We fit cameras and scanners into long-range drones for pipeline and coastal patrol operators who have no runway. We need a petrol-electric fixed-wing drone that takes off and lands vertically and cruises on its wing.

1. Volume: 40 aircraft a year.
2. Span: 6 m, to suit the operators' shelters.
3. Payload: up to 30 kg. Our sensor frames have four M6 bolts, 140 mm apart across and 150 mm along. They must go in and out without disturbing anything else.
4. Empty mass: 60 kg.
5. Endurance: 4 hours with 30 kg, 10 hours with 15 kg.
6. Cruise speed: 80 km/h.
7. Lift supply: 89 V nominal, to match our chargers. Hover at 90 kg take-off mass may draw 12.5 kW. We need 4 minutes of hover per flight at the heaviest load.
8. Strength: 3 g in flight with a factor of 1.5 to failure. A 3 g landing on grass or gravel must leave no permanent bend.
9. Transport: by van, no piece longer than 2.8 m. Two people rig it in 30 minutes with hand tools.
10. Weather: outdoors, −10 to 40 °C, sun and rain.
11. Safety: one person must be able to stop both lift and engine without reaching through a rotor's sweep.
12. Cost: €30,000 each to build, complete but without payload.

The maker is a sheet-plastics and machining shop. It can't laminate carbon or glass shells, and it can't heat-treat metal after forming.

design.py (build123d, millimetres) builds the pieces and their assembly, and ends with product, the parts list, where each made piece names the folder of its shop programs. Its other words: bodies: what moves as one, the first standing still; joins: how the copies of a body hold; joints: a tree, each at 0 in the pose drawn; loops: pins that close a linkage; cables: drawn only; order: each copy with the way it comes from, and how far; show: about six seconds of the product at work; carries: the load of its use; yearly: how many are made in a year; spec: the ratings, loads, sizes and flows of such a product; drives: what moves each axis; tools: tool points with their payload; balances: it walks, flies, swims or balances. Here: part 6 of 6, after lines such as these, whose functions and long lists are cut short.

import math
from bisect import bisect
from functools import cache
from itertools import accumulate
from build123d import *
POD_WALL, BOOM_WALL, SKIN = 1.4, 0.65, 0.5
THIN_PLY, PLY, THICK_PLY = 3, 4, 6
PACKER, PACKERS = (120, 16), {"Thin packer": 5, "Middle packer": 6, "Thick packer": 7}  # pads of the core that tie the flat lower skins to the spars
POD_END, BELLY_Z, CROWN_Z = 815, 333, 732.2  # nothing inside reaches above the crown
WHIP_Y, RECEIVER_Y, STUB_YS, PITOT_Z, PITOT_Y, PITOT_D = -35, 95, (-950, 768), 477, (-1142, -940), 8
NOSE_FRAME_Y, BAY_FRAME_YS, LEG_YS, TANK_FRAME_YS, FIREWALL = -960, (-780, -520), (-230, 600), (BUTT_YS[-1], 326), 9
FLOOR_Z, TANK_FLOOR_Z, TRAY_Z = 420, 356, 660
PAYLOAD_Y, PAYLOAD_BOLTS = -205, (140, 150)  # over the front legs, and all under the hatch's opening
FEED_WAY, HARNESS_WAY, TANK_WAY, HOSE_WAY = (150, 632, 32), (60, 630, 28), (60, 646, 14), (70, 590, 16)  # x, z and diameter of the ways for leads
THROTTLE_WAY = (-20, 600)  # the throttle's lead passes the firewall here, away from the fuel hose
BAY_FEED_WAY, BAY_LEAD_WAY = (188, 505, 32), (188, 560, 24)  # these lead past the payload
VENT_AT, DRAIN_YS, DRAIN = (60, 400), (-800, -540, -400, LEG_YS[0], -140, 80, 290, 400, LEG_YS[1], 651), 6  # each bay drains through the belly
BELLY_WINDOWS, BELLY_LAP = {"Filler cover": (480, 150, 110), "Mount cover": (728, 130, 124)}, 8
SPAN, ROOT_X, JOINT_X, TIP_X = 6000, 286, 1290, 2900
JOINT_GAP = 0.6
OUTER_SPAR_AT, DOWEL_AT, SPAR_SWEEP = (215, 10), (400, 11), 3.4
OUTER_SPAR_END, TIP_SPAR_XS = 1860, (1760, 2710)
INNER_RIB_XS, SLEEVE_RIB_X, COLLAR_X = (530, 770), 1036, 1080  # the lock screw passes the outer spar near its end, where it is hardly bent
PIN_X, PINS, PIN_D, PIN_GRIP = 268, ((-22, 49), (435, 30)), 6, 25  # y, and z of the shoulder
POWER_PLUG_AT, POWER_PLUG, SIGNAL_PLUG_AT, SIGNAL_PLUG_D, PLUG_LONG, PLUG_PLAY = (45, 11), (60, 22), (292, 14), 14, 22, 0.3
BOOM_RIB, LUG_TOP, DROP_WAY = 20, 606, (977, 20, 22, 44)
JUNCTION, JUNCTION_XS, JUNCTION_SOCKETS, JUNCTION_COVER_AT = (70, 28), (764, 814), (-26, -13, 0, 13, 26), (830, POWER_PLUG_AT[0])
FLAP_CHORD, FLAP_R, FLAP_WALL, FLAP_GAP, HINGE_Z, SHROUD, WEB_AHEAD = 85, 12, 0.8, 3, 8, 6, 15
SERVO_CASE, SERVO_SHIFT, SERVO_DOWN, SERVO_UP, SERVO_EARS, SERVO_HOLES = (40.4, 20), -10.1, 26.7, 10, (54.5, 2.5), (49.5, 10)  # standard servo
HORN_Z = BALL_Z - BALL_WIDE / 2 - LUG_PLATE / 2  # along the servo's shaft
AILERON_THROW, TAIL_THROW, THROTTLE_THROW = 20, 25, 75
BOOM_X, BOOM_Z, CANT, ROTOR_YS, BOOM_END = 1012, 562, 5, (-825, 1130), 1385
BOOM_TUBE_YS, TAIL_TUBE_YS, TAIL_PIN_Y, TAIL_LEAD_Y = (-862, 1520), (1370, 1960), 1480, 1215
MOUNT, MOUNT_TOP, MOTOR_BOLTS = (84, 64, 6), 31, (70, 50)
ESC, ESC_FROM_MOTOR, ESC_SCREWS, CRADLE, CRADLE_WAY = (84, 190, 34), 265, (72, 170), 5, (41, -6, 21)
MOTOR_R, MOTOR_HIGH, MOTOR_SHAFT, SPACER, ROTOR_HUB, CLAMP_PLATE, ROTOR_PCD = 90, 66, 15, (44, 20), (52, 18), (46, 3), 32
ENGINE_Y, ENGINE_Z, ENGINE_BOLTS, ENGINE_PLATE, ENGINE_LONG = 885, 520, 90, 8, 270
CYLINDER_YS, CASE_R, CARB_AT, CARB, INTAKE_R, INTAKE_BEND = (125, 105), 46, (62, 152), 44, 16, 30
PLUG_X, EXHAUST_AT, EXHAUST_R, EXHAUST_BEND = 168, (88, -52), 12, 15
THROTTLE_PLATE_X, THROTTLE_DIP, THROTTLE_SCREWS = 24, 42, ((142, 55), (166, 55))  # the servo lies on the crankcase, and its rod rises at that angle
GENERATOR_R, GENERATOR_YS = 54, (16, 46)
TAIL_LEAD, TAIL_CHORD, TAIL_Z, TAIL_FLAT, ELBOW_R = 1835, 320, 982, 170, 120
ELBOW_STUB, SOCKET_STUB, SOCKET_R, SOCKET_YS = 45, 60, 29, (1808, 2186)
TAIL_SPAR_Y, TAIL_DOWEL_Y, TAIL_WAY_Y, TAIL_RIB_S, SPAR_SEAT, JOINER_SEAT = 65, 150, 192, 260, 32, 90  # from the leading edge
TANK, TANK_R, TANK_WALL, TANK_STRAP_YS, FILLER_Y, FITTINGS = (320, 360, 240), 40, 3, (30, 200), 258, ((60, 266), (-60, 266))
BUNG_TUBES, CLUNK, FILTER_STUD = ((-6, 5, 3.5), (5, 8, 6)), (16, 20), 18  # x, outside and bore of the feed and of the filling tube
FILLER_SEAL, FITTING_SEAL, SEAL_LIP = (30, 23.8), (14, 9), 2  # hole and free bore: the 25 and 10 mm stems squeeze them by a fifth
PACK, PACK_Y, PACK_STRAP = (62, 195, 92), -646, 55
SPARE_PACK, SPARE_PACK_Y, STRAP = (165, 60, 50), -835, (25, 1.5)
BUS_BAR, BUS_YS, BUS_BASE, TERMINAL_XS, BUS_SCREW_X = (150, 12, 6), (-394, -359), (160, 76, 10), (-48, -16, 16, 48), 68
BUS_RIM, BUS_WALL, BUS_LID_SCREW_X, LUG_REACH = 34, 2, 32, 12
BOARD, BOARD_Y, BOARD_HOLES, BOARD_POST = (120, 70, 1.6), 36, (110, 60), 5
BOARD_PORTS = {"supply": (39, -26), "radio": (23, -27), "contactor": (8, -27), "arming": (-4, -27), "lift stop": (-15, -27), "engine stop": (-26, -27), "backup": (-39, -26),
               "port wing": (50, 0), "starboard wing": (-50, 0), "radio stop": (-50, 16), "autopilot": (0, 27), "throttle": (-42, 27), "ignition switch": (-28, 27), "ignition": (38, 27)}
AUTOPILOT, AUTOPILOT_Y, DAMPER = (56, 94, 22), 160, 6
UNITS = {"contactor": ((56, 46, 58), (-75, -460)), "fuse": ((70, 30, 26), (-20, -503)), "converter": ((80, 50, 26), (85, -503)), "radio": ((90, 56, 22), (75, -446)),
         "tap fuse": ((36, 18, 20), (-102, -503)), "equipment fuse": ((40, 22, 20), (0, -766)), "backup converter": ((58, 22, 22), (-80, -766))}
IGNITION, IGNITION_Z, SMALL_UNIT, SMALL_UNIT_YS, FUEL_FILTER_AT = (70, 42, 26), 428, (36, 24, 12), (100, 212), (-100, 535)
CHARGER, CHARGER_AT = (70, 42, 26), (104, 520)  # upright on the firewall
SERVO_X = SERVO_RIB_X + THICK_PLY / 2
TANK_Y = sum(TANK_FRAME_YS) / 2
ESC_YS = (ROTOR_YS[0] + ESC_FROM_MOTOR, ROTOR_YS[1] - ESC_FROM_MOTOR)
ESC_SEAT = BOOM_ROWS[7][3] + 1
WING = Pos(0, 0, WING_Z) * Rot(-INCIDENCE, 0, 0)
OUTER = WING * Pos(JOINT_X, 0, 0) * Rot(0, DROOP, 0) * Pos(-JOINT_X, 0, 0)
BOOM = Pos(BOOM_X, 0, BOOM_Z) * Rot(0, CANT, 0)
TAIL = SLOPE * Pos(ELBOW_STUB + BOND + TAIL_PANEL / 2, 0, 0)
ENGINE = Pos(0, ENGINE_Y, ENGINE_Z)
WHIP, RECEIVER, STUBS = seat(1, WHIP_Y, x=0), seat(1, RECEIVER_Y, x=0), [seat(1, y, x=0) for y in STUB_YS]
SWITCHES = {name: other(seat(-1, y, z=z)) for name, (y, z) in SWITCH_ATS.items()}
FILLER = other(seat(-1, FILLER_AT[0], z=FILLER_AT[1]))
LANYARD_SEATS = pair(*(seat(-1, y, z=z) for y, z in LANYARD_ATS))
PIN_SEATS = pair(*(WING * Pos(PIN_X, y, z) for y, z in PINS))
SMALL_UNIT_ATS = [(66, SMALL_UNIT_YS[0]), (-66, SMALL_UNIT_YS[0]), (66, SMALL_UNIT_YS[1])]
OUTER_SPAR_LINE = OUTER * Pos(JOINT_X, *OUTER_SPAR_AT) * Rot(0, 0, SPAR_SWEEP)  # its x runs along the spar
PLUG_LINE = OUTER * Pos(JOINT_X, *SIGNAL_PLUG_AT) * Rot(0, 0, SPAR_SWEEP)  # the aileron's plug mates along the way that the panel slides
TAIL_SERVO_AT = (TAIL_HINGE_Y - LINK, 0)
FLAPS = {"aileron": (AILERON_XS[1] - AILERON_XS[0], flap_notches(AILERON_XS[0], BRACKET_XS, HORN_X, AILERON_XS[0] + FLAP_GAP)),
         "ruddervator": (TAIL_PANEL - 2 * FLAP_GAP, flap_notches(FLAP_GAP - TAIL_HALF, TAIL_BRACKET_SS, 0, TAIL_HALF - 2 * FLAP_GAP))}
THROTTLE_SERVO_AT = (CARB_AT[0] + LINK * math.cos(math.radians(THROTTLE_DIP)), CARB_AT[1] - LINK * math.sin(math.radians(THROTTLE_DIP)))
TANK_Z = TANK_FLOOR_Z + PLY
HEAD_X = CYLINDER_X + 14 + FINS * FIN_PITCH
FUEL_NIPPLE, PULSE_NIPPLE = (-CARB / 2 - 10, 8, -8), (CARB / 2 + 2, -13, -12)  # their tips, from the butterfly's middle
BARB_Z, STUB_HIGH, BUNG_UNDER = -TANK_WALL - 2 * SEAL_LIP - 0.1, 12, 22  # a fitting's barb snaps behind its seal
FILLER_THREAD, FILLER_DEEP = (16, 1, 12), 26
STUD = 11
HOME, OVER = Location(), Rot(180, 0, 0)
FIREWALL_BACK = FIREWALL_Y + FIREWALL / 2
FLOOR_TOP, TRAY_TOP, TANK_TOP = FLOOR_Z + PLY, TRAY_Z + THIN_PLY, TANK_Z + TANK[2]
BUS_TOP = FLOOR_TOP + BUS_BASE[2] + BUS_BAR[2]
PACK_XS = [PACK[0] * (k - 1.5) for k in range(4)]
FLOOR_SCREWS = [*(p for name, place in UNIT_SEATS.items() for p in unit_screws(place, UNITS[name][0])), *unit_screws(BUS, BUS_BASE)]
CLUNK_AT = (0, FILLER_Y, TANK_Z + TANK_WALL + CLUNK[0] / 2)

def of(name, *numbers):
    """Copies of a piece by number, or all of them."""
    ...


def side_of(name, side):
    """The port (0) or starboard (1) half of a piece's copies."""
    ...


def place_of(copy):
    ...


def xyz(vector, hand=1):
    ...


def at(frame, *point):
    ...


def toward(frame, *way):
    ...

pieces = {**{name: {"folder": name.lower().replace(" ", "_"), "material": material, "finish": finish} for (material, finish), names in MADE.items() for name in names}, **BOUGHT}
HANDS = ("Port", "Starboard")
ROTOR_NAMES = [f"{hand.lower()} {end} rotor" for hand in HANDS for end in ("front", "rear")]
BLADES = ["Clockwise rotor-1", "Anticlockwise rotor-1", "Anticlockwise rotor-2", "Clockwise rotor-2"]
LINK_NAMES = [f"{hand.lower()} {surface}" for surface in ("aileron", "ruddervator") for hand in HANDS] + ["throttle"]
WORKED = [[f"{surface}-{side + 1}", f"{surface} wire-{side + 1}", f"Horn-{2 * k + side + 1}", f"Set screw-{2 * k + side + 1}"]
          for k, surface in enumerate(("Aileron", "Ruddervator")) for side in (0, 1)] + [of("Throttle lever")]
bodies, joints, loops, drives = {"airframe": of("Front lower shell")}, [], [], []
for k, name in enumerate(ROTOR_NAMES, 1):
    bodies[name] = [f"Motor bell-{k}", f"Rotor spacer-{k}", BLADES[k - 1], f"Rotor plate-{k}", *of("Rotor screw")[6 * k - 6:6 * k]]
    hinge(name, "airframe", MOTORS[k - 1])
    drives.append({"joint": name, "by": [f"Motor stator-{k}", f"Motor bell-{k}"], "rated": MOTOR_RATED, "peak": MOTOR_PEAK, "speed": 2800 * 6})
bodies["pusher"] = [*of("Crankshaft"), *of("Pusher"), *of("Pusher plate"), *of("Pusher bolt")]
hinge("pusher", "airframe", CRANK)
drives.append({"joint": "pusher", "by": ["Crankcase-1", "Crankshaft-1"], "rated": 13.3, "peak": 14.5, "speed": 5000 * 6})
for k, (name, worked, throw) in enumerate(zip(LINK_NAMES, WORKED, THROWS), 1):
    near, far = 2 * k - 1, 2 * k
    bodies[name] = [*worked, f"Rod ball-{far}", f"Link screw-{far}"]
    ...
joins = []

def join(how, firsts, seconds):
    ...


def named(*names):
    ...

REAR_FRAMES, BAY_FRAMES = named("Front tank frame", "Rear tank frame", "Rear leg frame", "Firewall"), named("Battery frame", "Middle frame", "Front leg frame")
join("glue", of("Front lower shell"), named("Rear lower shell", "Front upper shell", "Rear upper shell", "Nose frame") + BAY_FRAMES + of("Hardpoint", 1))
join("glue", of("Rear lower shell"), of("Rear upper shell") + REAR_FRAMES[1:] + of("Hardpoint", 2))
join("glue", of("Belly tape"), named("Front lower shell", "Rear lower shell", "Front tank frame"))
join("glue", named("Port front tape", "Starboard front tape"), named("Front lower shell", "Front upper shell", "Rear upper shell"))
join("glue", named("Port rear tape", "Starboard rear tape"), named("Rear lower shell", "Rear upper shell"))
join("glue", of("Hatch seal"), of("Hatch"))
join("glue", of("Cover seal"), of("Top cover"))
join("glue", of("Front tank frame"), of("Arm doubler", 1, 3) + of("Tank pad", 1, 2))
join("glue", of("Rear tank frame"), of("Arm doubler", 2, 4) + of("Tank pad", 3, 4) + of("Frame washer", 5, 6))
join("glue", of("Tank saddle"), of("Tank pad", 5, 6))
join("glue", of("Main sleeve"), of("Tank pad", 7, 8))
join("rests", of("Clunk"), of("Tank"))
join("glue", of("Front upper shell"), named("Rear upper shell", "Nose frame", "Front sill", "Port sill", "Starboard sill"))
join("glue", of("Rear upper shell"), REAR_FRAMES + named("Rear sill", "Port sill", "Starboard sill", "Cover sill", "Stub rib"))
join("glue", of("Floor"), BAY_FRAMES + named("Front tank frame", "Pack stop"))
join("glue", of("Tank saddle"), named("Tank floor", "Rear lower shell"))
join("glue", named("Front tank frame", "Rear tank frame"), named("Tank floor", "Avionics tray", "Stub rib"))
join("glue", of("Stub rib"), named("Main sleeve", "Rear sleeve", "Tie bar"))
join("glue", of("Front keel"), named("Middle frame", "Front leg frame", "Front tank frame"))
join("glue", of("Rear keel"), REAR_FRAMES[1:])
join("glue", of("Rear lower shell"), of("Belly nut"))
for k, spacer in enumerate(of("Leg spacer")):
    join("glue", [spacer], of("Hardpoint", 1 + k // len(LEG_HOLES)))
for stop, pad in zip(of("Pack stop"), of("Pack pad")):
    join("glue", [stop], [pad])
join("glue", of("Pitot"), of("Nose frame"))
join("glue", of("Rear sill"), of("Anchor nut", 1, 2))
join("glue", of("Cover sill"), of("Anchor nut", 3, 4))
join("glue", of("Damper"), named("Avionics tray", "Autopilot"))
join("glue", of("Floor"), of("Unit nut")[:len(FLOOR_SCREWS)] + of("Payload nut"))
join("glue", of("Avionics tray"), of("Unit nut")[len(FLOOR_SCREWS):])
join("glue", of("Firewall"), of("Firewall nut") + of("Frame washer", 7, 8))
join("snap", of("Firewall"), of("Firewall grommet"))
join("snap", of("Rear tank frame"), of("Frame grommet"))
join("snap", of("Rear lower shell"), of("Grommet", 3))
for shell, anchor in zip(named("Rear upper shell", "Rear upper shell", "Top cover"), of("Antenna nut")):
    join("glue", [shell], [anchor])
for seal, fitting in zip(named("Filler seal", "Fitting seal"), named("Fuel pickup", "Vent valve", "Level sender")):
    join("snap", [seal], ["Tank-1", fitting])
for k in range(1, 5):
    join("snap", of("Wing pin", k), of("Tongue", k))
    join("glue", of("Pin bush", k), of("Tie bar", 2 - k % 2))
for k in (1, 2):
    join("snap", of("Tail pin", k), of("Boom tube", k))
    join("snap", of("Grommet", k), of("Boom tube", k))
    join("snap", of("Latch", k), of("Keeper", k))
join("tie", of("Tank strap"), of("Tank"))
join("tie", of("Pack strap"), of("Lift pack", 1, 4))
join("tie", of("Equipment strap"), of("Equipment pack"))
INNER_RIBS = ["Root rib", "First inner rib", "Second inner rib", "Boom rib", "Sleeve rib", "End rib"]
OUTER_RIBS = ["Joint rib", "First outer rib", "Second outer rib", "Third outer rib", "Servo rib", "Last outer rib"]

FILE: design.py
def packed(side):
    """Each packer of one side, with the cloth that it lies on and the spar over it."""
    for pad in (copy for name in PACKERS for copy in side_of(name, side)):
        spot = WING.inverse() * place_of(pad)
        x, y = abs(spot.position.X), spot.position.Y
        panel = "root" if x < BOOM_X else "sleeve" if x < JOINT_X else "outer"
        spar = "Tip" if x > OUTER_SPAR_END else "Outer" if x > JOINT_X else "Main" if y < OUTER_SPAR_AT[0] else "Rear"
        yield pad, f"{HANDS[side]} {panel} lower cloth-1", f"{spar} spar-{side + 1}"


for side, hand in enumerate(HANDS):
    def here(*names):
        return [copy for name in names for copy in side_of(name, side)]
    inner_skins, outer_skins = (named(f"{hand} {panel} upper skin", f"{hand} {panel} lower skin") for panel in ("inner", "outer"))
    brackets, tail_ribs, tail_skins = here("Hinge bracket"), here("Tail rib"), here("Upper tail skin", "Lower tail skin")
    boom_shells = of(f"{hand} upper boom shell") + here("Lower boom shell")
    join("glue", here("Stub rib"), here("Lifting eye", "Power socket", "Arm doubler"))
    join("glue", here(*INNER_RIBS), here("Main spar", "Rear spar"))
    join("glue", here(INNER_RIBS[0], *INNER_RIBS[3:]), inner_skins)  # the other ribs hold the skins through their liners
    join("glue", here("Root rib"), here("Tongue", "Power plug"))
    join("glue", here("Outer sleeve"), here("Sleeve rib", "End rib", "Spar collar"))
    join("glue", here("End rib"), here("Signal socket")[:1])
    short_pins, long_pins = here("Short spring pin"), here("Long spring pin")
    join("glue", here("Spar hub"), here("Main spar", "Root rib"))
    join("press", short_pins[:2], here("Spar hub", "Root rib"))
    join("press", short_pins[2:], here("Rear spar"))
    join("press", long_pins[:1], here("Main spar"))
    for pin, ring_ in zip(long_pins[1:], here("Motor mount", "Boom lug")):
        join("press", [pin], [ring_, *here("Boom tube")])
    for level, inner_skin, outer_skin, tail_skin_ in zip(("upper", "lower"), inner_skins, outer_skins, tail_skins):
        for panel, skin_, under_it in (("root", inner_skin, INNER_RIBS[1:3]), ("sleeve", inner_skin, []), ("outer", outer_skin, OUTER_RIBS[1:])):
            join("glue", of(f"{hand} {panel} {level} liner"), [skin_])
            join("glue", of(f"{hand} {panel} {level} cloth"), of(f"{hand} {panel} {level} liner") + here(*under_it))
        join("glue", here(f"{level.capitalize()} tail liner"), [tail_skin_, *tail_ribs, *here("Tail servo rib")])
    for pad, cloth, spar in packed(side):
        join("glue", [pad], [cloth, spar])
    join("glue", of(f"{hand} inner nose strip"), inner_skins + here(*INNER_RIBS[1:3], "Sleeve rib"))
    join("glue", of(f"{hand} outer nose strip"), outer_skins + here(*OUTER_RIBS[1:]))
    join("glue", here("Tail nose strip"), tail_skins + tail_ribs + here("Tail servo rib"))
    join("glue", here("Left boom strip", "Right boom strip"), boom_shells)
    join("glue", here("Junction"), here("Second inner rib"))
    join("glue", inner_skins[1:], here("Cover nut")[8:])
    join("glue", here(*OUTER_RIBS), here("Aileron web"))
    join("glue", here("Outer spar"), here(*OUTER_RIBS[:3], "Tip spar"))
    join("glue", here("Tip spar"), here(*OUTER_RIBS[3:]))
    join("glue", here("Joint rib"), outer_skins)
    join("glue", outer_skins, here("Aileron web") + of(f"{hand} tip"))
    join("glue", here("Wing dowel"), here("Joint rib", "First outer rib"))
    join("glue", here("Joint rib"), here("Signal plug")[:1])
    join("glue", outer_skins[1:], here("Cover nut")[:4])
    join("glue", brackets[:3], here("Aileron web"))
    join("glue", brackets[3:], here("Tail web"))
    for bracket, rib in zip(brackets, here("First outer rib", "Third outer rib", "Last outer rib") + tail_ribs[::2]):
        join("glue", [bracket], [rib])
    join("glue", here("Boom tube"), here("Boom lug", "Motor mount", "Cradle", "Main bulkhead"))
    join("glue", here("Cradle"), boom_shells)
    join("glue", here("Main bulkhead"), here("Signal socket")[1:])
    join("glue", here("Tail tube bulkhead"), here("Tail tube") + here("Signal plug")[1:])
    join("glue", here("Tail socket"), here("Tail tube", "Tail spar") + tail_ribs[3:])
    join("glue", of(f"{hand} elbow"), here("Tail spar") + tail_ribs[1:2])
    join("glue", tail_ribs + here("Tail servo rib"), here("Tail spar", "Tail web"))
    join("glue", here("Tail web"), tail_skins)
    join("glue", here("Lower tail skin"), here("Cover nut")[4:8])
    for upper, lower in (inner_skins, outer_skins, tail_skins, boom_shells):
        join("glue", [upper], [lower])
join("glue", of("Port elbow"), of("Tail dowel"))
for surface, _, horn, _ in WORKED[:4]:
    join("glue", [surface], [horn])


# Order of assembly

def put(copies, way=(0, 0, 1), travel=60):
    return [{"put": list(copies), "from": xyz(Vector(way).normalized()), "travel": travel}]


def each(copies, way=(0, 0, 1), travel=60):
    return [step for copy in copies for step in put([copy], way, travel)]


def along_own(copies, travel=30, sign=1):
    """Copies that come along their own z, as screws do; those that point one way share a step."""
    ways = {}
    for copy in copies:
        ways.setdefault(tuple(xyz(toward(place_of(copy), 0, 0, sign))), []).append(copy)
    return [step for way, some in ways.items() for step in put(some, way, travel)]


def group(name, steps, way=None, travel=100):
    return [{"group": name, "steps": steps}, *(put([f"@{name}"], way, travel) if way else [])]


def first(copies):
    return [{"put": list(copies)}]


def threaded(copies):
    return [{"put": [copy], "in_place": "threaded"} for copy in copies]


SMALL_SCREWS = of("Small screw")
ABOVE, BELOW, ASTERN, AHEAD = (0, 0, 1), (0, 0, -1), (0, 1, 0), (0, -1, 0)


def servo_steps(k):
    screws, nuts = (copies[4 * k - 4:4 * k] for copies in (named("Servo screw", "Throttle screw"), of("Servo nut")))
    return [*along_own([f"Servo-{k}"], 40), *along_own(screws, 20), *along_own(nuts, 12), *along_own([f"Servo arm-{k}"], 12)]


def rod_steps(k):
    ends = [step for n in (2 * k - 1, 2 * k) for step in put([f"Rod end-{n}", f"Rod ball-{n}"], toward(place_of(f"Rod end-{n}"), -1, 0, 0), 12)]
    return [*group(f"{LINK_NAMES[k - 1]} pushrod", first([f"Pushrod-{k}"]) + along_own(of("Jam nut", 2 * k - 1, 2 * k), 14, -1) + ends, toward(place_of(f"Servo-{k}"), 0, 0, 1), 20), *along_own(of("Link screw", 2 * k - 1, 2 * k), 15)]


def flap_steps(k, frame_way):
    surface, hinge_wire, horn, set_screw = WORKED[k - 1]
    aft = toward(place_of(surface), 0, 1, 0)
    return [*group(f"{LINK_NAMES[k - 1]} with horn", first([surface]) + put([horn], -aft, 50), frame_way, 60),
            *along_own([hinge_wire], FLAPS[surface[:-2].lower()][0] + SOCKET_STUB, -1), *along_own([set_screw], 15), *rod_steps(k)]


def side_steps(side):
    """The inner wing, the boom, the outer wing and half of the tail of one side, each built aside."""
    hand, sign = HANDS[side], 1 - 2 * side

    def here(*names):
        return [copy for name in names for copy in side_of(name, side)]

    def way(frame, *local):
        return Vector(xyz(toward(frame, *local), sign))

    def lining(level, from_, *panels):
        return [step for layer in ("liner", "cloth") for step in put(named(*(f"{hand} {panel} {level} {layer}" for panel in panels)), from_)]
    out, spar, up, outer_up, boom_up = way(HOME, 1, 0, 0), way(OUTER_SPAR_LINE, 1, 0, 0), way(WING, 0, 0, 1), way(OUTER, 0, 0, 1), way(BOOM, 0, 0, 1)
    down_slope, tail_up, cradles, tail_ribs = way(TAIL, 1, 0, 0), way(TAIL, 0, 0, 1), here("Cradle"), here("Tail rib")
    short_pins, long_pins = here("Short spring pin"), here("Long spring pin")
    inner_pads, outer_pads = ([pad for pad, cloth, _ in packed(side) if ("outer" in cloth) == outboard] for outboard in (False, True))
    inner = [*first(here("Main spar")), *each(here("Root rib", "Spar hub", *INNER_RIBS[1:], "Rear spar"), out, 1050), *along_own(short_pins + long_pins[:1], 65),
             *put(here("Spar collar"), up), *put(here("Outer sleeve"), spar, 300), *put(here("Tongue", "Junction"), out, 60), *put(here("Power plug"), -out, 30), *put(here("Signal socket")[:1], spar, 30),
             *along_own(of(f"{hand} inner nose strip")),
             *group(f"{hand} inner lower skin", first(of(f"{hand} inner lower skin")) + along_own(here("Cover nut")[8:], 12)
                    + lining("lower", up, "root", "sleeve") + put(inner_pads, up), -up, 80),
             *group(f"{hand} inner upper skin", first(of(f"{hand} inner upper skin")) + lining("upper", -up, "root", "sleeve"), up, 80)]
    outer = [*first(here("Outer spar")), *each(here(*OUTER_RIBS[:3], "Tip spar", *OUTER_RIBS[3:]), spar, 1500), *put(here("Wing dowel"), -spar, 230), *put(here("Signal plug")[:1], -spar, 30),
             *put(here("Hinge bracket")[:3], way(OUTER, 1, 0, 0), 20), *put(here("Aileron web"), way(OUTER, 0, 1, 0), 40), *servo_steps(1 + side), *along_own(of(f"{hand} outer nose strip")),
             *group(f"{hand} outer lower skin", first(of(f"{hand} outer lower skin")) + along_own(here("Cover nut")[:4], 12)
                    + lining("lower", outer_up, "outer") + put(outer_pads, outer_up), -outer_up, 60),
             *put(of(f"{hand} tip"), way(OUTER, 1, 0, 0), 30), *group(f"{hand} outer upper skin", first(of(f"{hand} outer upper skin")) + lining("upper", -outer_up, "outer"), outer_up, 80),
             *put(of(f"{hand} servo cover"), -outer_up, 40), *along_own(here("Cover screw")[:4], 12), *flap_steps(1 + side, way(OUTER, 0, 1, 0))]
    boom = [*first(here("Boom tube")), *group(f"{hand} boom socket", first(here("Main bulkhead")) + put(here("Signal socket")[1:], ASTERN, 30), ASTERN, 200),
            *each(here("Boom lug")[::-1] + cradles[1::-1] + here("Motor mount")[:1], AHEAD, 1300), *each(cradles[2:] + here("Motor mount")[1:], ASTERN, 800),
            *along_own(long_pins[1:], 65), *put(of("Grommet", 1 + side), way(BOOM, -1, 0, 0), 30),
            *group(f"{hand} lower boom shell", first(here("Lower boom shell")) + put(here("Left boom strip", "Right boom strip"), boom_up), -boom_up, 60), *put(of(f"{hand} upper boom shell"), boom_up, 80),
            *put(here("Controller"), boom_up), *along_own(here("Controller screw"), 40),
            *(step for motor in zip(here("Motor stator"), here("Motor bell")) for step in put(motor, boom_up)), *along_own(here("Motor screw"), 80)]
    tail = [*first(here("Tail spar")), *each([tail_ribs[1], tail_ribs[0], *here("Tail servo rib"), *tail_ribs[2:]], down_slope, 900),
            *put(here("Hinge bracket")[3:4], -down_slope, 20), *put(here("Hinge bracket")[4:], down_slope, 20), *put(here("Tail web"), ASTERN, 40), *servo_steps(3 + side), *along_own(here("Tail nose strip")),
            *group(f"{hand} lower tail skin", first(here("Lower tail skin")) + along_own(here("Cover nut")[4:8], 12) + put(here("Lower tail liner"), tail_up), -tail_up, 60),
            *group(f"{hand} upper tail skin", first(here("Upper tail skin")) + put(here("Upper tail liner"), -tail_up), tail_up, 60),
            *put(here("Tail servo cover"), -tail_up, 40), *along_own(here("Cover screw")[4:8], 12),
            *put(of(f"{hand} elbow"), -down_slope, 50), *put(here("Tail socket"), down_slope, 50), *flap_steps(3 + side, ASTERN),
            *group(f"{hand} tail tube", first(here("Tail tube")) + put(here("Tail tube bulkhead"), AHEAD, 20) + put(here("Signal plug")[1:], AHEAD, 30), AHEAD, 170)]
    wing = [*group(f"{hand} inner wing", inner, out, 450), *along_own(here("Wing pin"), 40), *group(f"{hand} boom", boom, BELOW, 60),
            *along_own(here("Front boom bolt", "Rear boom bolt"), 80), *put(of(f"{hand} junction cover"), -up, 40), *along_own(here("Cover screw")[8:], 12),
            *group(f"{hand} outer wing", outer, spar, 290), *along_own(here("Spar screw"), 70)]
    return wing, tail


def fixed_through_wall(unit, nuts, screws=()):
    return [*along_own([unit], 30), *along_own(screws, 15), *along_own(nuts, 12)]


(port_wing, port_tail), (starboard_wing, starboard_tail) = side_steps(0), side_steps(1)
tray = [
    *first(of("Avionics tray")), *along_own(of("Unit nut")[len(FLOOR_SCREWS):], 12), *put(named("Board post", "Damper", "Airspeed sensor", "Control receiver", "Ignition converter")), *put(named("Interface board", "Autopilot")),
    *along_own(of("Unit screw")[len(FLOOR_SCREWS):] + of("Board screw"))]
firewall = [
    *first(of("Firewall")), *put(of("Frame washer", 7, 8), AHEAD, 20), *along_own(of("Firewall nut") + of("Firewall grommet"), 15), *along_own(of("Buffer rubber")), *along_own(of("Buffer sleeve"), 40), *along_own(of("Buffer plate")),
    *along_own(of("Mount bolt"), 60), *put(named("Fuel filter", "Ignition box", "Charger", "Standoff"), ASTERN, 30), *along_own(SMALL_SCREWS[:4])]
front_gear, rear_gear = ([*first(of("Hardpoint", k + 1)), *put(of(keels), ABOVE, 40), *along_own(of("Keel bolt")[4 * k:4 * k + 4], 15)] for k, keels in enumerate(("Front keel", "Rear keel")))
skeleton = [
    *first(of("Floor")), *along_own(of("Unit nut")[:len(FLOOR_SCREWS)] + of("Payload nut"), 12),
    *put(of("Pack stop")), *put(of("Pack pad")), *put(named("Bus base", *(name.capitalize() for name in UNITS))), *along_own(of("Unit screw")[:len(FLOOR_SCREWS)]),
    *put(of("Bus bar")), *put(named("Bar screw", "Cable lug"), ABOVE, 40), *along_own(of("Terminal screw")), *put(of("Bus lid")), *along_own(SMALL_SCREWS[4:]),
    *put(BAY_FRAMES, BELOW, 260), *group("front gear", front_gear), {"put": ["@front gear"], "path": [[0, THICK_PLY + 1, 0], [0, 0, -60]]},
    *put(of("Front tank frame"), ASTERN, 20), *put(of("Arm doubler", 1, 3) + of("Tank pad", 1, 2), ASTERN, 20),
    *group("tank", first(of("Tank floor")) + put(of("Tank")) + put(of("Clunk"), ABOVE, 250) + put(named("Filler seal", "Fitting seal"))
           + put(named("Fuel pickup", "Level sender", "Vent valve"), ABOVE, 250) + threaded(of("Tank strap")), ASTERN, 30),
    *group("saddle", first(of("Tank saddle")) + put(of("Tank pad", 5, 6)), BELOW, 110), *group("tray", tray, ASTERN, 30),
    *group("rear tank frame", first(of("Rear tank frame")) + put(of("Arm doubler", 2, 4) + of("Tank pad", 3, 4) + of("Frame washer", 1, 2), AHEAD, 20)
           + put(of("Frame washer", 5, 6), ASTERN, 20) + along_own(of("Frame grommet"), 15) + along_own(of("Longeron bolt", 1, 2)), ASTERN, 30),
    *group("rear gear", rear_gear, ASTERN, 20), *put(of("Rear leg frame"), ABOVE, 60), *put(of("Longeron"), ASTERN, 500), *group("firewall", firewall, ASTERN, 20),
    *along_own(of("Frame washer", 3, 4)), *along_own(of("Longeron bolt", 3, 4)),
    *put(of("Stub rib", 1), (1, 0, 0), 20), *put(of("Stub rib", 2), (-1, 0, 0), 20), *put(of("Lifting eye"), ABOVE, 120),
    *put(named("Main sleeve", "Rear sleeve", "Tie bar"), (1, 0, 0), 600), *put(of("Tank pad", 7, 8), ASTERN, 30), *along_own(of("Power socket"), 30)]
upper_shell = [
    *first(of("Rear upper shell")), *put(of("Front upper shell"), AHEAD, 20), *put(named("Front sill", "Rear sill", "Port sill", "Starboard sill", "Cover sill"), BELOW, 150), *along_own(of("Anchor nut"), 12),
    *fixed_through_wall("Stub antenna-1", of("Lock nut")), *along_own(of("Antenna nut", 1, 2) + of("Stub antenna", 2) + of("Whip")),
    *(step for k in (1, 2) for step in fixed_through_wall(f"Latch-{k}", of("Small nut", 2 * k - 1, 2 * k), of("Latch screw", 2 * k - 1, 2 * k)))]
hatch = [*first(of("Hatch")), *put(of("Hatch seal")),
         *(step for k in (1, 2) for step in fixed_through_wall(f"Keeper-{k}", of("Small nut", 2 * k + 3, 2 * k + 4), of("Latch screw", 2 * k + 3, 2 * k + 4)))]
order = [
    *first(of("Front lower shell")), *put(of("Rear lower shell"), ASTERN, 20), *put(of("Belly tape"), ABOVE, 320),
    *along_own(named(*SWITCHES), 40, -1), *along_own(named("Switch nut", "Filler") + of("Grommet", 3), 40), *along_own(of("Filler nut") + of("Belly nut")),
    *(step for k in range(1, 5) for step in fixed_through_wall(f"Lanyard tab-{k}", of("Small nut", 8 + k), of("Latch screw", 8 + k))),
    *group("skeleton", skeleton, ABOVE, 320), *put(of("Nose frame"), ABOVE, 320), *put(of("Pitot"), AHEAD, 130), *put(of("Leg spacer"), BELOW, 10), *put(of("Leg"), BELOW, 30), *along_own(of("Leg bolt")),
    *put(named("Port front tape", "Port rear tape"), (-1, 0, 0), 5), *put(named("Starboard front tape", "Starboard rear tape"), (1, 0, 0), 5),
    *group("upper shell", upper_shell, ABOVE, 150), *along_own(of("Pin bush")),
    *put(named("Crankcase", "Generator", "Crankshaft", "Cylinder", "Plug cap", "Exhaust stub", "Carburettor", "Throttle lever", "Filter frame", "Filter element"), ASTERN), *along_own(of("Engine bolt")),
    *put(named(*BELLY_WINDOWS), BELOW, 30), *along_own(of("Belly screw"), 12),
    *put(of("Throttle plate"), (1, 0, 0), 20), *along_own(of("Plate screw")), *servo_steps(5), *rod_steps(5),
    *put(of("Equipment pack"), ABOVE, 300), *each(of("Lift pack"), ABOVE, 300), *threaded(named("Pack strap", "Equipment strap")),
    *put(named("Main joiner", "Rear joiner"), (1, 0, 0), 1000), *port_wing, *starboard_wing,
    *group("tail", [*port_tail, *put(named("Tail joiner", "Tail dowel"), (-1, 0, 0), 100), *group("starboard tail", starboard_tail, (-1, 0, 0), 100),
                    *along_own(of("Joiner screw"))], ASTERN, 170), *along_own(of("Tail pin"), 70),
    *along_own(of("Rotor spacer"), 50), *along_own(BLADES), *along_own(of("Rotor plate")), *along_own(of("Rotor screw"), 60),
    *put(of("Pusher"), ASTERN), *put(of("Pusher plate"), ASTERN), *along_own(of("Pusher bolt"), 60),
    *group("hatch", hatch), {"put": ["@hatch"], "path": [[0, 0, 4], [0, 40, 40], [0, 0, 40]]},  # its nose goes in under the latches
    *group("cover", first(of("Top cover")) + put(of("Cover seal")) + along_own(of("Antenna nut", 3) + of("Receiver")), ABOVE, 40), *along_own(of("Fastener"))]

# Rails and circuits
#   Lift, 89 V (101 V charged), 140 A in hover, 360 A peak of the packs' 425: four packs, two in series twice -> fuse 300 A -> contactor -> bus bars,
#     each link two leads of 16 mm2 -> 16 mm2 feeds -> root plugs -> the junction in each wing, with a 100 A fuse for each motor -> 10 mm2 pairs
#     -> four 120 A controllers -> three phase leads to each motor. The controllers sense the rotors and brake them. The packs last five minutes of hover.
#   Equipment, 22 V, 10 A peak: equipment pack -> fuse 15 A -> converter -> 12 V, 20 A -> interface board.
#   Backup, 2 A at most: lift packs -> fuse 300 A -> 10 mm2 link -> tap fuse 5 A -> 1 mm2 lead -> backup converter -> 11.5 V, 15 A -> interface board.
#     Both converters end in ideal diodes, so either carries the board alone.
#   Charging, 140 W against a steady 40: generator -> charger -> the converter's input, and so through the fuse to the equipment pack.
#   12 V from the board, 14.5 A with every servo stalled, each load on a fuse of its own: autopilot 0.4 A (2 A fuse), radio 0.7 A (2 A), four surface servos
#     0.3 A each and 2.5 A stalled (4 A each), throttle servo the same (3 A), contactor coil 0.25 A (1 A), ignition converter 0.6 A (2 A).
#   Ignition, 7.4 V, 0.8 A: isolated converter -> ignition box -> two plugs; the box reads the crankshaft's speed sensor.
#   5 V from the autopilot: satellite receiver, control receiver, airspeed sensor, level sender; the two stub antennas come in on coaxial leads.
#   Signals: autopilot -> board -> throttle servo, and through each root plug to the aileron servo, two controllers and the ruddervator servo.
#   Failsafes: the autopilot reads the lift packs' voltage, current and thermistors from the monitor on the 300 A fuse, the fuel from the level sender,
#     the engine's speed from the ignition box, and the controllers over CAN through the board.
#   Stop: one pole of the stop switch feeds the arming switch and so the contactor coil, the other the ignition switch and so the ignition.
#     Each pole has a latching plug of its own. Each circuit is off until the autopilot sets its latch on the board with 3.3 V, and then stays on until
#     the autopilot cuts it by a second line, so a broken signal lead or a restart of the autopilot drops neither.
#     While the transmitter's guarded stop is thrown, the control receiver holds both latches off by a lead of its own. Loss of the link, or of the receiver's 5 V from the autopilot, cuts nothing.
#     The engine is started with the arming switch off, and the lift is armed afterwards from ahead of the nose.
# Leads end in keyed plugs at packs, board and units, and are tied to each frame that they pass; those plugs and ties are not drawn
cables = []
RED, DARK, CLEAR = "red silicone", "black silicone", "#d8c24a plastic"
FEED, BRANCH, PHASE, HARNESS, LEAD, HOSE, FILL_HOSE, LANYARD, BEND_RATIO = 8, 6.5, 6, 5, 3, 6, 8, 2.5, 3.2


def cable(d, finish, *corners, hands=(1,)):
    """A lead through its corners, each rounded; hands (1, -1) lays it on both sides."""
    corners = [Vector(corner) for corner in corners]
    legs = [(b - a).normalized() for a, b in zip(corners, corners[1:])]
    way = [(corners[0], legs[0])]
    for corner, before, after in zip(corners[1:], legs, legs[1:]):
        reach = BEND_RATIO * d * math.tan(math.radians(before.get_angle(after)) / 2)
        way += [(corner - before * max(reach, d), before), (corner + after * max(reach, d), after)]
    way.append((corners[-1], legs[-1]))
    cables.extend({"d": d, "finish": finish, "through": [["airframe", xyz(point, hand), xyz(leg, hand)] for point, leg in way]} for hand in hands)


def twin(d, finish, *corners):
    cable(d, finish, *corners, hands=(1, -1))


def within(frame, *points):
    return [at(frame, *point) for point in points]


def drop(x, y, z, over):
    """Two corners that come down on a point from that height."""
    return [(x, y, over), (x, y, z)]


def lid_of(unit, x, y):
    size, (u, v) = UNITS[unit]
    return u + x, v + y, FLOOR_TOP + size[2]


def port_of(name):
    x, y = BOARD_PORTS[name]
    return drop(x, BOARD_Y + y, TRAY_TOP + BOARD_POST + BOARD[2], WINDOW_Z)

def past_payload(hand, u, v):
    """Two corners along the side of the payload's bay, through the front leg frame."""
    return [(hand * (BAY_LEAD_WAY[0] + u), y, BAY_LEAD_WAY[1] + v) for y in (LEG_YS[0] - 90, LEG_YS[0] + 30)]


def up_to_board(hand, name, back):
    """From the side of the bay along the tank frame and through its window."""
    return [(hand * 155, TANK_FRAME_YS[0] - back - 15, 672), (BOARD_PORTS[name][0], TANK_FRAME_YS[0] - back, WINDOW_Z), *port_of(name)]


def from_boom(x, y, socket, z=0):
    """Up from the boom into the wing, and in a slack bow to a socket of the junction, where it is plugged in through the cover's window."""
    socket_y, z = POWER_PLUG_AT[0] + JUNCTION_SOCKETS[socket], POWER_PLUG_AT[1] + z
    return [at(BOOM, x, y, 72), *within(WING, (925, socket_y + 40, z), (860, socket_y, z), (JUNCTION_XS[1], socket_y, z))]


def beside_packs(z):
    """Aft along the starboard side of the battery bay, over its two frames."""
    return [(-158, BAY_FRAME_YS[0] + 20, z), (-174, BAY_FRAME_YS[1], z + 30)]


def past_filler(x, z, window_x):
    """Aft beside the tank's bung, and through the rear tank frame's window."""
    return [(x, FILLER_Y + 38, z), (window_x, REAR_WAY - 14, WINDOW_Z), (window_x, REAR_WAY + 20, WINDOW_Z)]


WINDOW_Z, PACK_BACK, LUG_Z, SOCKET_BACK = TRAY_Z + 28, PACK_Y + PACK[1] / 2, BUS_TOP + 17, JOINT_GAP + PLUG_LONG
PLUS_Y, MINUS_Y, REAR_WAY = BUS_YS[0] - LUG_REACH, BUS_YS[1] + LUG_REACH, TANK_FRAME_YS[1]
SMALL_TOP, AUTOPILOT_Z = TRAY_TOP + SMALL_UNIT[2], TRAY_TOP + DAMPER + AUTOPILOT[2] / 2
AUTOPILOT_BACK, FITTING_TOP, FILTER_TOP = AUTOPILOT_Y + AUTOPILOT[1] / 2, TANK_TOP + SEAL_LIP + STUB_HIGH, FIREWALL_BACK + 34

# Lift power
twin(BRANCH, RED, (PACK_XS[2], PACK_BACK, 502), (PACK_XS[2], PACK_BACK + 26, 502), (PACK_XS[3], PACK_BACK + 26, 502), (PACK_XS[3], PACK_BACK, 502))
for x, fuse_x in ((PACK_XS[0], 12), (PACK_XS[3], 24)):
    cable(BRANCH, RED, (x, PACK_BACK, 475), (x, PACK_BACK + 24, 475), *drop(*lid_of("fuse", fuse_x, -10), 475))
twin(BRANCH, DARK, (PACK_XS[2], PACK_BACK, 488), (PACK_XS[2], -500, 488), (TERMINAL_XS[2], -420, 540), *drop(TERMINAL_XS[2], MINUS_Y, LUG_Z, 540))
for k, over in enumerate((512, 524)):
    cable(FEED, RED, *drop(*lid_of("fuse", 12 * k - 26, 4), 512)[::-1], *drop(*lid_of("contactor", 12 * k - 18, -12), 512))
    cable(FEED, RED, *drop(*lid_of("contactor", 12 * k, 12 - 8 * k), over)[::-1], *drop(TERMINAL_XS[1 + k], PLUS_Y, LUG_Z, over))
for finish, lug_y, k in ((RED, PLUS_Y, -1), (DARK, MINUS_Y, 1)):
    plug_y, plug_z, way_x = POWER_PLUG_AT[0] + 12 * k, POWER_PLUG_AT[1], FEED_WAY[0] - 7 * k
    twin(FEED, finish, *drop(TERMINAL_XS[3], lug_y, LUG_Z, BAY_FEED_WAY[1])[::-1], *((BAY_FEED_WAY[0] - 7 * k, y, BAY_FEED_WAY[1]) for y in (lug_y, LEG_YS[0] + 30)),
         (way_x, TANK_FRAME_YS[0] - 35, FEED_WAY[1]), *within(WING, (way_x, plug_y, plug_z), (ROOT_X - SOCKET_BACK, plug_y, plug_z)))
    twin(FEED, finish, *within(WING, (ROOT_X + SOCKET_BACK, plug_y, plug_z), (JUNCTION_XS[0], plug_y, plug_z)))
# Each boom's loom is laid in before its shells close. Its plugs for a controller lie under that controller, in the windows of the upper shell
for esc_y, way in zip(ESC_YS, (-1, 1)):
    for d, finish, x, z, past, drop_y, socket in ((BRANCH, RED, -41, -2, -20, 14, 2), (BRANCH, DARK, -41, -10, 20, 7, 1), (LEAD, DARK, -35, -6, 0, 5, 0)):
        y = DROP_WAY[1] + way * drop_y
        twin(d, finish, *within(BOOM, (x + 8, esc_y + way * past, ESC_SEAT), (x, esc_y + way * past, z), (x, y, z)), *from_boom(x, y, 2 + way * socket, 3 * way * (d == LEAD)))
    for x in (-8, 0, 8):
        twin(PHASE, DARK, *within(BOOM, (x, esc_y + way * ESC[1] / 2, MOUNT_TOP + 6), (x, esc_y + way * (ESC_FROM_MOTOR - MOTOR_R + 2), MOUNT_TOP + 6)))

# Wing, boom and tail signals
twin(HARNESS, DARK, *port_of("port wing")[::-1], (120, POWER_PLUG_AT[0], WINDOW_Z), *within(WING, (200, *POWER_PLUG_AT), (ROOT_X - SOCKET_BACK, *POWER_PLUG_AT)))
twin(HARNESS, DARK, *within(WING, (ROOT_X + SOCKET_BACK, *POWER_PLUG_AT), (JUNCTION_XS[0], *POWER_PLUG_AT)))
twin(LEAD, DARK, *within(WING, (ROOT_X + SOCKET_BACK, POWER_PLUG_AT[0], 19), (335, POWER_PLUG_AT[0], 19), (390, 105, 45), (420, 175, 45), (490, *SIGNAL_PLUG_AT), (SLEEVE_RIB_X + 30, *SIGNAL_PLUG_AT)),
     *within(PLUG_LINE, (-70, 0, 0), (-SOCKET_BACK, 0, 0)))
twin(LEAD, DARK, *within(PLUG_LINE, (SOCKET_BACK, 0, 0), (110, 0, 0)), *within(OUTER, (1700, 340, 12), (2200, 340, 9), (SERVO_X - SERVO_DOWN, 340, HINGE_Z)))
twin(LEAD, DARK, *from_boom(-41, DROP_WAY[1], 2)[::-1], *within(BOOM, (-41, DROP_WAY[1], -6), (-46, 100, -6), (-46, ROTOR_YS[1], -6), (-44, TAIL_LEAD_Y, 0), (0, TAIL_LEAD_Y, 0), (0, TAIL_TUBE_YS[0] - SOCKET_BACK, 0)))
twin(LEAD, DARK, *within(BOOM, (0, TAIL_TUBE_YS[0] + SOCKET_BACK, 0), (0, TAIL_PIN_Y, -12), (0, TAIL_LEAD, -12), (0, TAIL_LEAD + TAIL_WAY_Y, 0)),
     *within(TAIL, (-62, TAIL_WAY_Y, 0), (-62, TAIL_SERVO_AT[0] + 15, 0), (-HORN_Z - SERVO_DOWN, TAIL_SERVO_AT[0] + 15, 0)))

# Equipment supply, stop circuit and avionics
SPARE_BACK, BESIDE_PACKS = SPARE_PACK_Y + SPARE_PACK[1] / 2, 141
cable(LEAD, RED, (-10, SPARE_BACK, 462), *drop(*lid_of("equipment fuse", -10, 0), 462))
cable(LEAD, RED, *drop(*lid_of("equipment fuse", 10, 0), 480)[::-1], (BESIDE_PACKS, -766, 480), (BESIDE_PACKS, -516, 480), *drop(*lid_of("converter", 25, -13), 480))
cable(LEAD, DARK, (60, SPARE_BACK, 465), (60, -772, 465), (BESIDE_PACKS, -772, 485), (BESIDE_PACKS, -508, 485), *drop(*lid_of("converter", 25, -5), 485))
cable(HARNESS, RED, *drop(*lid_of("converter", -20, 12), 555)[::-1], *past_payload(1, -5, -5), *up_to_board(1, "supply", 30))
cable(HARNESS, DARK, *drop(*lid_of("radio", -20, 14), 565)[::-1], *past_payload(1, -5, 5), *up_to_board(1, "radio", 40))
cable(LEAD, DARK, *drop(*lid_of("contactor", -18, 14), 555)[::-1], *past_payload(-1, -4, 0), *up_to_board(-1, "contactor", 40))
cable(BRANCH, RED, *drop(*lid_of("fuse", -29, -6), 472)[::-1], *drop(*lid_of("tap fuse", 10, 0), 472))
cable(LEAD, RED, *drop(*lid_of("tap fuse", -10, 0), 480)[::-1], (-BESIDE_PACKS, UNITS["tap fuse"][1][1], 480), (-BESIDE_PACKS, -760, 480), *drop(*lid_of("backup converter", -20, 6), 480))
cable(LEAD, DARK, *drop(TERMINAL_XS[0], MINUS_Y, LUG_Z, 486)[::-1], (-BESIDE_PACKS, MINUS_Y, 486), (-BESIDE_PACKS, -772, 486), *drop(*lid_of("backup converter", -20, -6), 486))
cable(HARNESS, RED, *drop(*lid_of("backup converter", 10, 0), 528)[::-1], *beside_packs(528), *past_payload(-1, -4, -6.5), *up_to_board(-1, "backup", 22))
STOP_BACK, ARMING_BACK, IGNITION_BACK = (within(place, (0, 0, -POD_WALL - 22.35), (0, 0, -44)) for place in SWITCHES.values())
for k, pole in ((1, "lift stop"), (-1, "engine stop")):
    apart = Vector(0, 0, k * LEAD / 2)
    cable(LEAD, RED, *(Vector(point) + apart for point in (*STOP_BACK, (-106, -850, 520), *beside_packs(534), *past_payload(-1, 4, -6.5))), *up_to_board(-1, pole, 28 + k * LEAD / 2))
cable(LEAD, RED, *ARMING_BACK, (-124, -815, 520), *beside_packs(539), *past_payload(-1, -4, 7), *up_to_board(-1, "arming", 34))
cable(LEAD, RED, *port_of("ignition switch")[::-1], (-42, 105, WINDOW_Z + 6), *past_filler(-42, WINDOW_Z, -14), (-24, LEG_YS[1] - 30, 580), (-90, LEG_YS[1] + 40, 520), *IGNITION_BACK[::-1])
cable(HARNESS, DARK, *port_of("autopilot")[::-1], (0, AUTOPILOT_Y - AUTOPILOT[1] / 2, WINDOW_Z - 2))
FUSE_FRONT = UNITS["fuse"][1][1] - UNITS["fuse"][0][1] / 2
for x, fuse_x in zip(PACK_XS, (-14, -10, -6, -2)):  # the packs' thermistors
    cable(LEAD, DARK, (x, PACK_BACK, 440), (x, PACK_BACK + 16, 440), (fuse_x, PACK_BACK + 16, 440), (fuse_x, FUSE_FRONT, 440))
cable(LEAD, DARK, *drop(*lid_of("fuse", 0, 8), 567)[::-1], *past_payload(-1, 4, 7), (-130, -130, 657), (-HARNESS_WAY[0], -78, HARNESS_WAY[1] + 6), (-HARNESS_WAY[0], -10, HARNESS_WAY[1] + 6),
      (-98, 70, HARNESS_WAY[1] + 6), (-98, 90, AUTOPILOT_Z), (-98, 150, AUTOPILOT_Z), (-AUTOPILOT[0] / 2, 150, AUTOPILOT_Z))
cable(LEAD, DARK, *drop(*FITTINGS[1], FITTING_TOP, AUTOPILOT_Z)[::-1], (-14, AUTOPILOT_BACK + 25, AUTOPILOT_Z), (-14, AUTOPILOT_BACK, AUTOPILOT_Z))
cable(LEAD, DARK, *drop(*lid_of("radio", -35, 22), BAY_LEAD_WAY[1])[::-1], *past_payload(1, -9, 0), (145, -117, 672), (0, -102, WINDOW_Z + 7), *within(WHIP, (0, 0, -39), (0, 0, -STUD)))
# The lead to the top cover has a loop, so that the cover lifts off before it is unplugged
cable(LEAD, DARK, (14, AUTOPILOT_Y - AUTOPILOT[1] / 2, AUTOPILOT_Z), (14, 92, AUTOPILOT_Z), (44, 92, 704), (44, 150, 704), (-40, 150, 704), (-40, RECEIVER_Y, 704),
      *within(RECEIVER, (0, 0, -STUD - 13), (0, 0, -STUD)))
twin(LEAD, DARK, (AUTOPILOT[0] / 2, 130, AUTOPILOT_Z + 7), (SMALL_UNIT_ATS[0][0], 130, AUTOPILOT_Z + 7), *drop(SMALL_UNIT_ATS[0][0], SMALL_UNIT_YS[0] + 8, SMALL_TOP, AUTOPILOT_Z + 7))
cable(LEAD, DARK, *drop(SMALL_UNIT_ATS[1][0], SMALL_UNIT_YS[0] - 8, SMALL_TOP, WINDOW_Z)[::-1], *port_of("radio stop"))
cable(LEAD, DARK, (-AUTOPILOT[0] / 2, 160, AUTOPILOT_Z), (-102, 160, AUTOPILOT_Z), (-102, 90, AUTOPILOT_Z), (-102, 70, HARNESS_WAY[1]), (-HARNESS_WAY[0], -10, HARNESS_WAY[1]),
      (-HARNESS_WAY[0], -78, HARNESS_WAY[1]), (-130, -130, 650), *past_payload(-1, 4, 0)[::-1], (-180, -520, 575), (-165, -760, 545), *within(STUBS[0], (0, 0, -45), (0, 0, -STUD)))
cable(LEAD, DARK, (-AUTOPILOT[0] / 2, 190, AUTOPILOT_Z), (-58, 190, AUTOPILOT_Z), *past_filler(-58, AUTOPILOT_Z, -26), (0, LEG_YS[1] - 30, 615), *within(STUBS[1], (0, 0, -35), (0, 0, -STUD)))
for rise, past, back in ((-HARNESS / 2, (5, 5), -3), (HARNESS / 2, (0, 9), -11)):  # the pitot tube's total and static pressure, each to its port of the airspeed sensor
    cable(HARNESS, CLEAR, (0, PITOT_Y[1], PITOT_Z + rise), (0, -912, PITOT_Z + rise), (160, -770, 545 + rise), (180, -520, 575 + rise), *past_payload(1, *past), (170, -110, 650 + 2 * rise),
          *((x, y, HARNESS_WAY[1] + rise) for x, y in ((HARNESS_WAY[0], -78), (HARNESS_WAY[0], -20), (102, SMALL_UNIT_YS[0] + back - 10))),
          (102, SMALL_UNIT_YS[0] + back, 694), *drop(SMALL_UNIT_ATS[0][0], SMALL_UNIT_YS[0] + back, SMALL_TOP, 694))

# Engine
cable(LEAD, DARK, *port_of("throttle")[::-1], (-50, 120, WINDOW_Z + 6), *past_filler(-50, WINDOW_Z, -38), *((THROTTLE_WAY[0], y, THROTTLE_WAY[1]) for y in (LEG_YS[1] - 30, POD_END + 15)),
      *within(ENGINE, (-45, 60, 72), (-30, THROTTLE_SERVO_AT[0] + 15, THROTTLE_SERVO_AT[1]), (THROTTLE_PLATE_X - SERVO_DOWN, THROTTLE_SERVO_AT[0] + 15, THROTTLE_SERVO_AT[1])))
cable(LEAD, RED, *port_of("ignition")[::-1], (BOARD_PORTS["ignition"][0], 170, WINDOW_Z + 8), *drop(SMALL_UNIT_ATS[2][0], SMALL_UNIT_YS[1] - 8, SMALL_TOP, WINDOW_Z))
cable(LEAD, RED, *drop(SMALL_UNIT_ATS[2][0], SMALL_UNIT_YS[1] + 8, SMALL_TOP, WINDOW_Z)[::-1], *past_filler(SMALL_UNIT_ATS[2][0], WINDOW_Z, 28), (HOSE_WAY[0] - 2, LEG_YS[1] - 30, HOSE_WAY[1] + 4),
      (HOSE_WAY[0] - 2, POD_END + 20, HOSE_WAY[1] + 4), *drop(15, POD_END + 20, IGNITION_Z + IGNITION[1] / 2, HOSE_WAY[1] + 4))
cable(LEAD, DARK, (16, AUTOPILOT_BACK, WINDOW_Z - 2), (16, REAR_WAY + 20, WINDOW_Z - 2), (HOSE_WAY[0] + 2.5, LEG_YS[1] - 30, HOSE_WAY[1] + 3.5), (HOSE_WAY[0] + 2.5, POD_END + 14, HOSE_WAY[1] + 3.5),
      *drop(6, POD_END + 14, IGNITION_Z + IGNITION[1] / 2, HOSE_WAY[1] + 3.5))
CHARGER_LID, GENERATOR_Y = FIREWALL_BACK + CHARGER[2], ENGINE_Y + sum(GENERATOR_YS) / 2
cable(HARNESS, DARK, (GENERATOR_R, GENERATOR_Y, ENGINE_Z), (CHARGER_AT[0], GENERATOR_Y, ENGINE_Z), (CHARGER_AT[0], CHARGER_LID, ENGINE_Z))
cable(HARNESS, RED, *drop(*lid_of("converter", 25, 8), 555)[::-1], *past_payload(1, 5, -5), (FEED_WAY[0], -95, FEED_WAY[1] + 11), (FEED_WAY[0], 0, FEED_WAY[1] + 11), (122, 32, 670),
      *past_filler(122, 672, 38), (HOSE_WAY[0] + 1, LEG_YS[1] - 30, HOSE_WAY[1] - 2), (HOSE_WAY[0] + 1, CHARGER_LID + 24, HOSE_WAY[1] - 2), (CHARGER_AT[0], CHARGER_LID + 24, 545), (CHARGER_AT[0], CHARGER_LID, 545))
for hand, y in zip((1, -1), CYLINDER_YS):  # each cylinder has a braided plug lead, and a sensor on its head
    cable(FEED, "stainless steel", (26, FIREWALL_BACK + IGNITION[2], IGNITION_Z), *within(ENGINE, (26, -15, IGNITION_Z - ENGINE_Z), (150, 22, -28), (PLUG_X + 16, y - 52, 0), (PLUG_X + 16, y - 26, 0)), hands=(hand,))
    cable(HOSE, "stainless steel", (12, FIREWALL_BACK + IGNITION[2], IGNITION_Z + 12), *within(ENGINE, (12, -22, IGNITION_Z + 12 - ENGINE_Z), (72, -10, -70), (72, 20, 58), (84, 70, 60), (HEAD_X + 22, y - 24, 60),
                                                                                                (HEAD_X + 18, y, 56), (HEAD_X + 12, y, 49)), hands=(hand,))
PULSE_END = Vector(0, *CARB_AT) + PULSE_NIPPLE  # the crankcase's pulses work the carburettor's pump
PULSE_ARCH = [(28 - 4 * k, 137 + 68 * math.cos(math.radians(turn)), 92 + 68 * math.sin(math.radians(turn))) for k, turn in enumerate(range(120, -1, -20))]
cable(HOSE, "stainless steel", *within(ENGINE, PULSE_END, PULSE_END + (6, 20, -4), *PULSE_ARCH, (0, 205, 36)))
cable(LEAD, DARK, (0, FIREWALL_BACK + IGNITION[2], IGNITION_Z), *within(ENGINE, (0, 0, IGNITION_Z - ENGINE_Z), *drop(0, 225, -34, -66)))
(FEED_X, *_), (FILL_X, *_) = BUNG_TUBES
BUNG_FOOT = TANK_TOP + SEAL_LIP - BUNG_UNDER
cable(HOSE, CLEAR, *drop(FEED_X, FILLER_Y, BUNG_FOOT, 530)[::-1], (FEED_X, 110, 440), (0, 110, CLUNK_AT[2]), (0, FILLER_Y - CLUNK[1] / 2, CLUNK_AT[2]))  # long enough for every corner
cable(FILL_HOSE, CLEAR, *drop(FILL_X, FILLER_Y, BUNG_FOOT, 550)[::-1], *drop(40, FILLER_Y, TANK_Z + TANK_WALL + 3, 450))
cable(FILL_HOSE, CLEAR, *drop(FILL_X, FILLER_Y, FITTING_TOP, TANK_WAY[1])[::-1], (0, REAR_WAY - 20, TANK_WAY[1]), (0, VENT_AT[1], TANK_WAY[1]), (0, VENT_AT[1], 540),
      *within(FILLER, (0, 0, -110), (0, 0, -FILLER_DEEP)))
cable(HOSE, CLEAR, *drop(FEED_X, FILLER_Y, FITTING_TOP, TANK_WAY[1])[::-1], *((-TANK_WAY[0], y, TANK_WAY[1]) for y in (REAR_WAY - 26, PINS[1][0])), (-HOSE_WAY[0] - 1, LEG_YS[1] - 30, HOSE_WAY[1] - 2), (-HOSE_WAY[0] - 1, FILTER_TOP + 24, HOSE_WAY[1] - 2),
      (FUEL_FILTER_AT[0], FILTER_TOP + 24, FUEL_FILTER_AT[1]), (FUEL_FILTER_AT[0], FILTER_TOP, FUEL_FILTER_AT[1]))
cable(HOSE, CLEAR, (FUEL_FILTER_AT[0], FILTER_TOP - 14, FUEL_FILTER_AT[1] + 13), (FUEL_FILTER_AT[0], FILTER_TOP - 14, 600), *within(ENGINE, *(Vector(x, *CARB_AT) + FUEL_NIPPLE for x in (-40, 0))))
cable(HOSE, CLEAR, *drop(*FITTINGS[0], FITTING_TOP, TANK_WAY[1])[::-1], *drop(*VENT_AT, BELLY_Z - 2, TANK_WAY[1]))

# Each wing pin hangs on a lanyard
twin(LANYARD, DARK, *within(PIN_SEATS[0], (0, -5.5, 11), (0, -45, -2), (-4, -92, -30), (-8, -98, -60)), (248, -95, 560), *within(LANYARD_SEATS[0], (-50, 0, 5), (-15, 0, 3)))
twin(LANYARD, DARK, *within(PIN_SEATS[1], (0, 5.5, 11), (-10, 60, -6), (-30, 125, -24)), *within(LANYARD_SEATS[1], (-40, 0, 9), (-15, 0, 3)))


def spin(turns):
    """All four rotors, each in its own sense."""
    return {name: sense * 360 * turns for name, sense in zip(ROTOR_NAMES, (-1, 1, 1, -1))}


def controls(roll, pitch, yaw):
    return {"port aileron servo": roll * AILERON_THROW, "starboard aileron servo": roll * AILERON_THROW,
            "port ruddervator servo": (yaw + pitch) * TAIL_THROW, "starboard ruddervator servo": (yaw - pitch) * TAIL_THROW}


product = {
    "name": "Gasoline-electric VTOL fixed-wing drone, 6 m span", "yearly": 40, "pieces": pieces, "bodies": bodies, "joins": joins, "joints": joints, "loops": loops,
    "drives": drives, "balances": True, "tools": [{"on": "Floor-1", "at": [0, PAYLOAD_Y, FLOOR_TOP], "payload_kg": 30}],
    "cables": cables, "order": order,
    "show": [{"move": {**controls(1, 1, 0), **spin(0.5)}, "seconds": 1},
             {"move": {**controls(-1, -1, 0), **spin(3)}, "seconds": 1.5, "steady": True},
             {"move": {**controls(0, 0, 0), **spin(6), "pusher": 1080, "throttle servo": THROTTLE_THROW}, "seconds": 1.5, "steady": True},
             {"move": {**controls(0.8, 0, 0.8), **spin(7), "pusher": 2520}, "seconds": 1, "steady": True},
             {"move": {**controls(0, 0, 0), "pusher": 3960, "throttle servo": 40}, "seconds": 1, "steady": True}],
    "carries": [{"on": ["Floor-1"], "newtons": 300}],
    "spec": {"size": [SPAN, None, None], "grams": 60000, "volts": 89, "watts": 12500,
             "flows": [{"of": "petrol", "bar": 0.1, "in": [0, TANK_Y, TANK_Z + 20], "out": [FEED_X, FILLER_Y, FITTING_TOP - 2], "bore": 3}]},
}
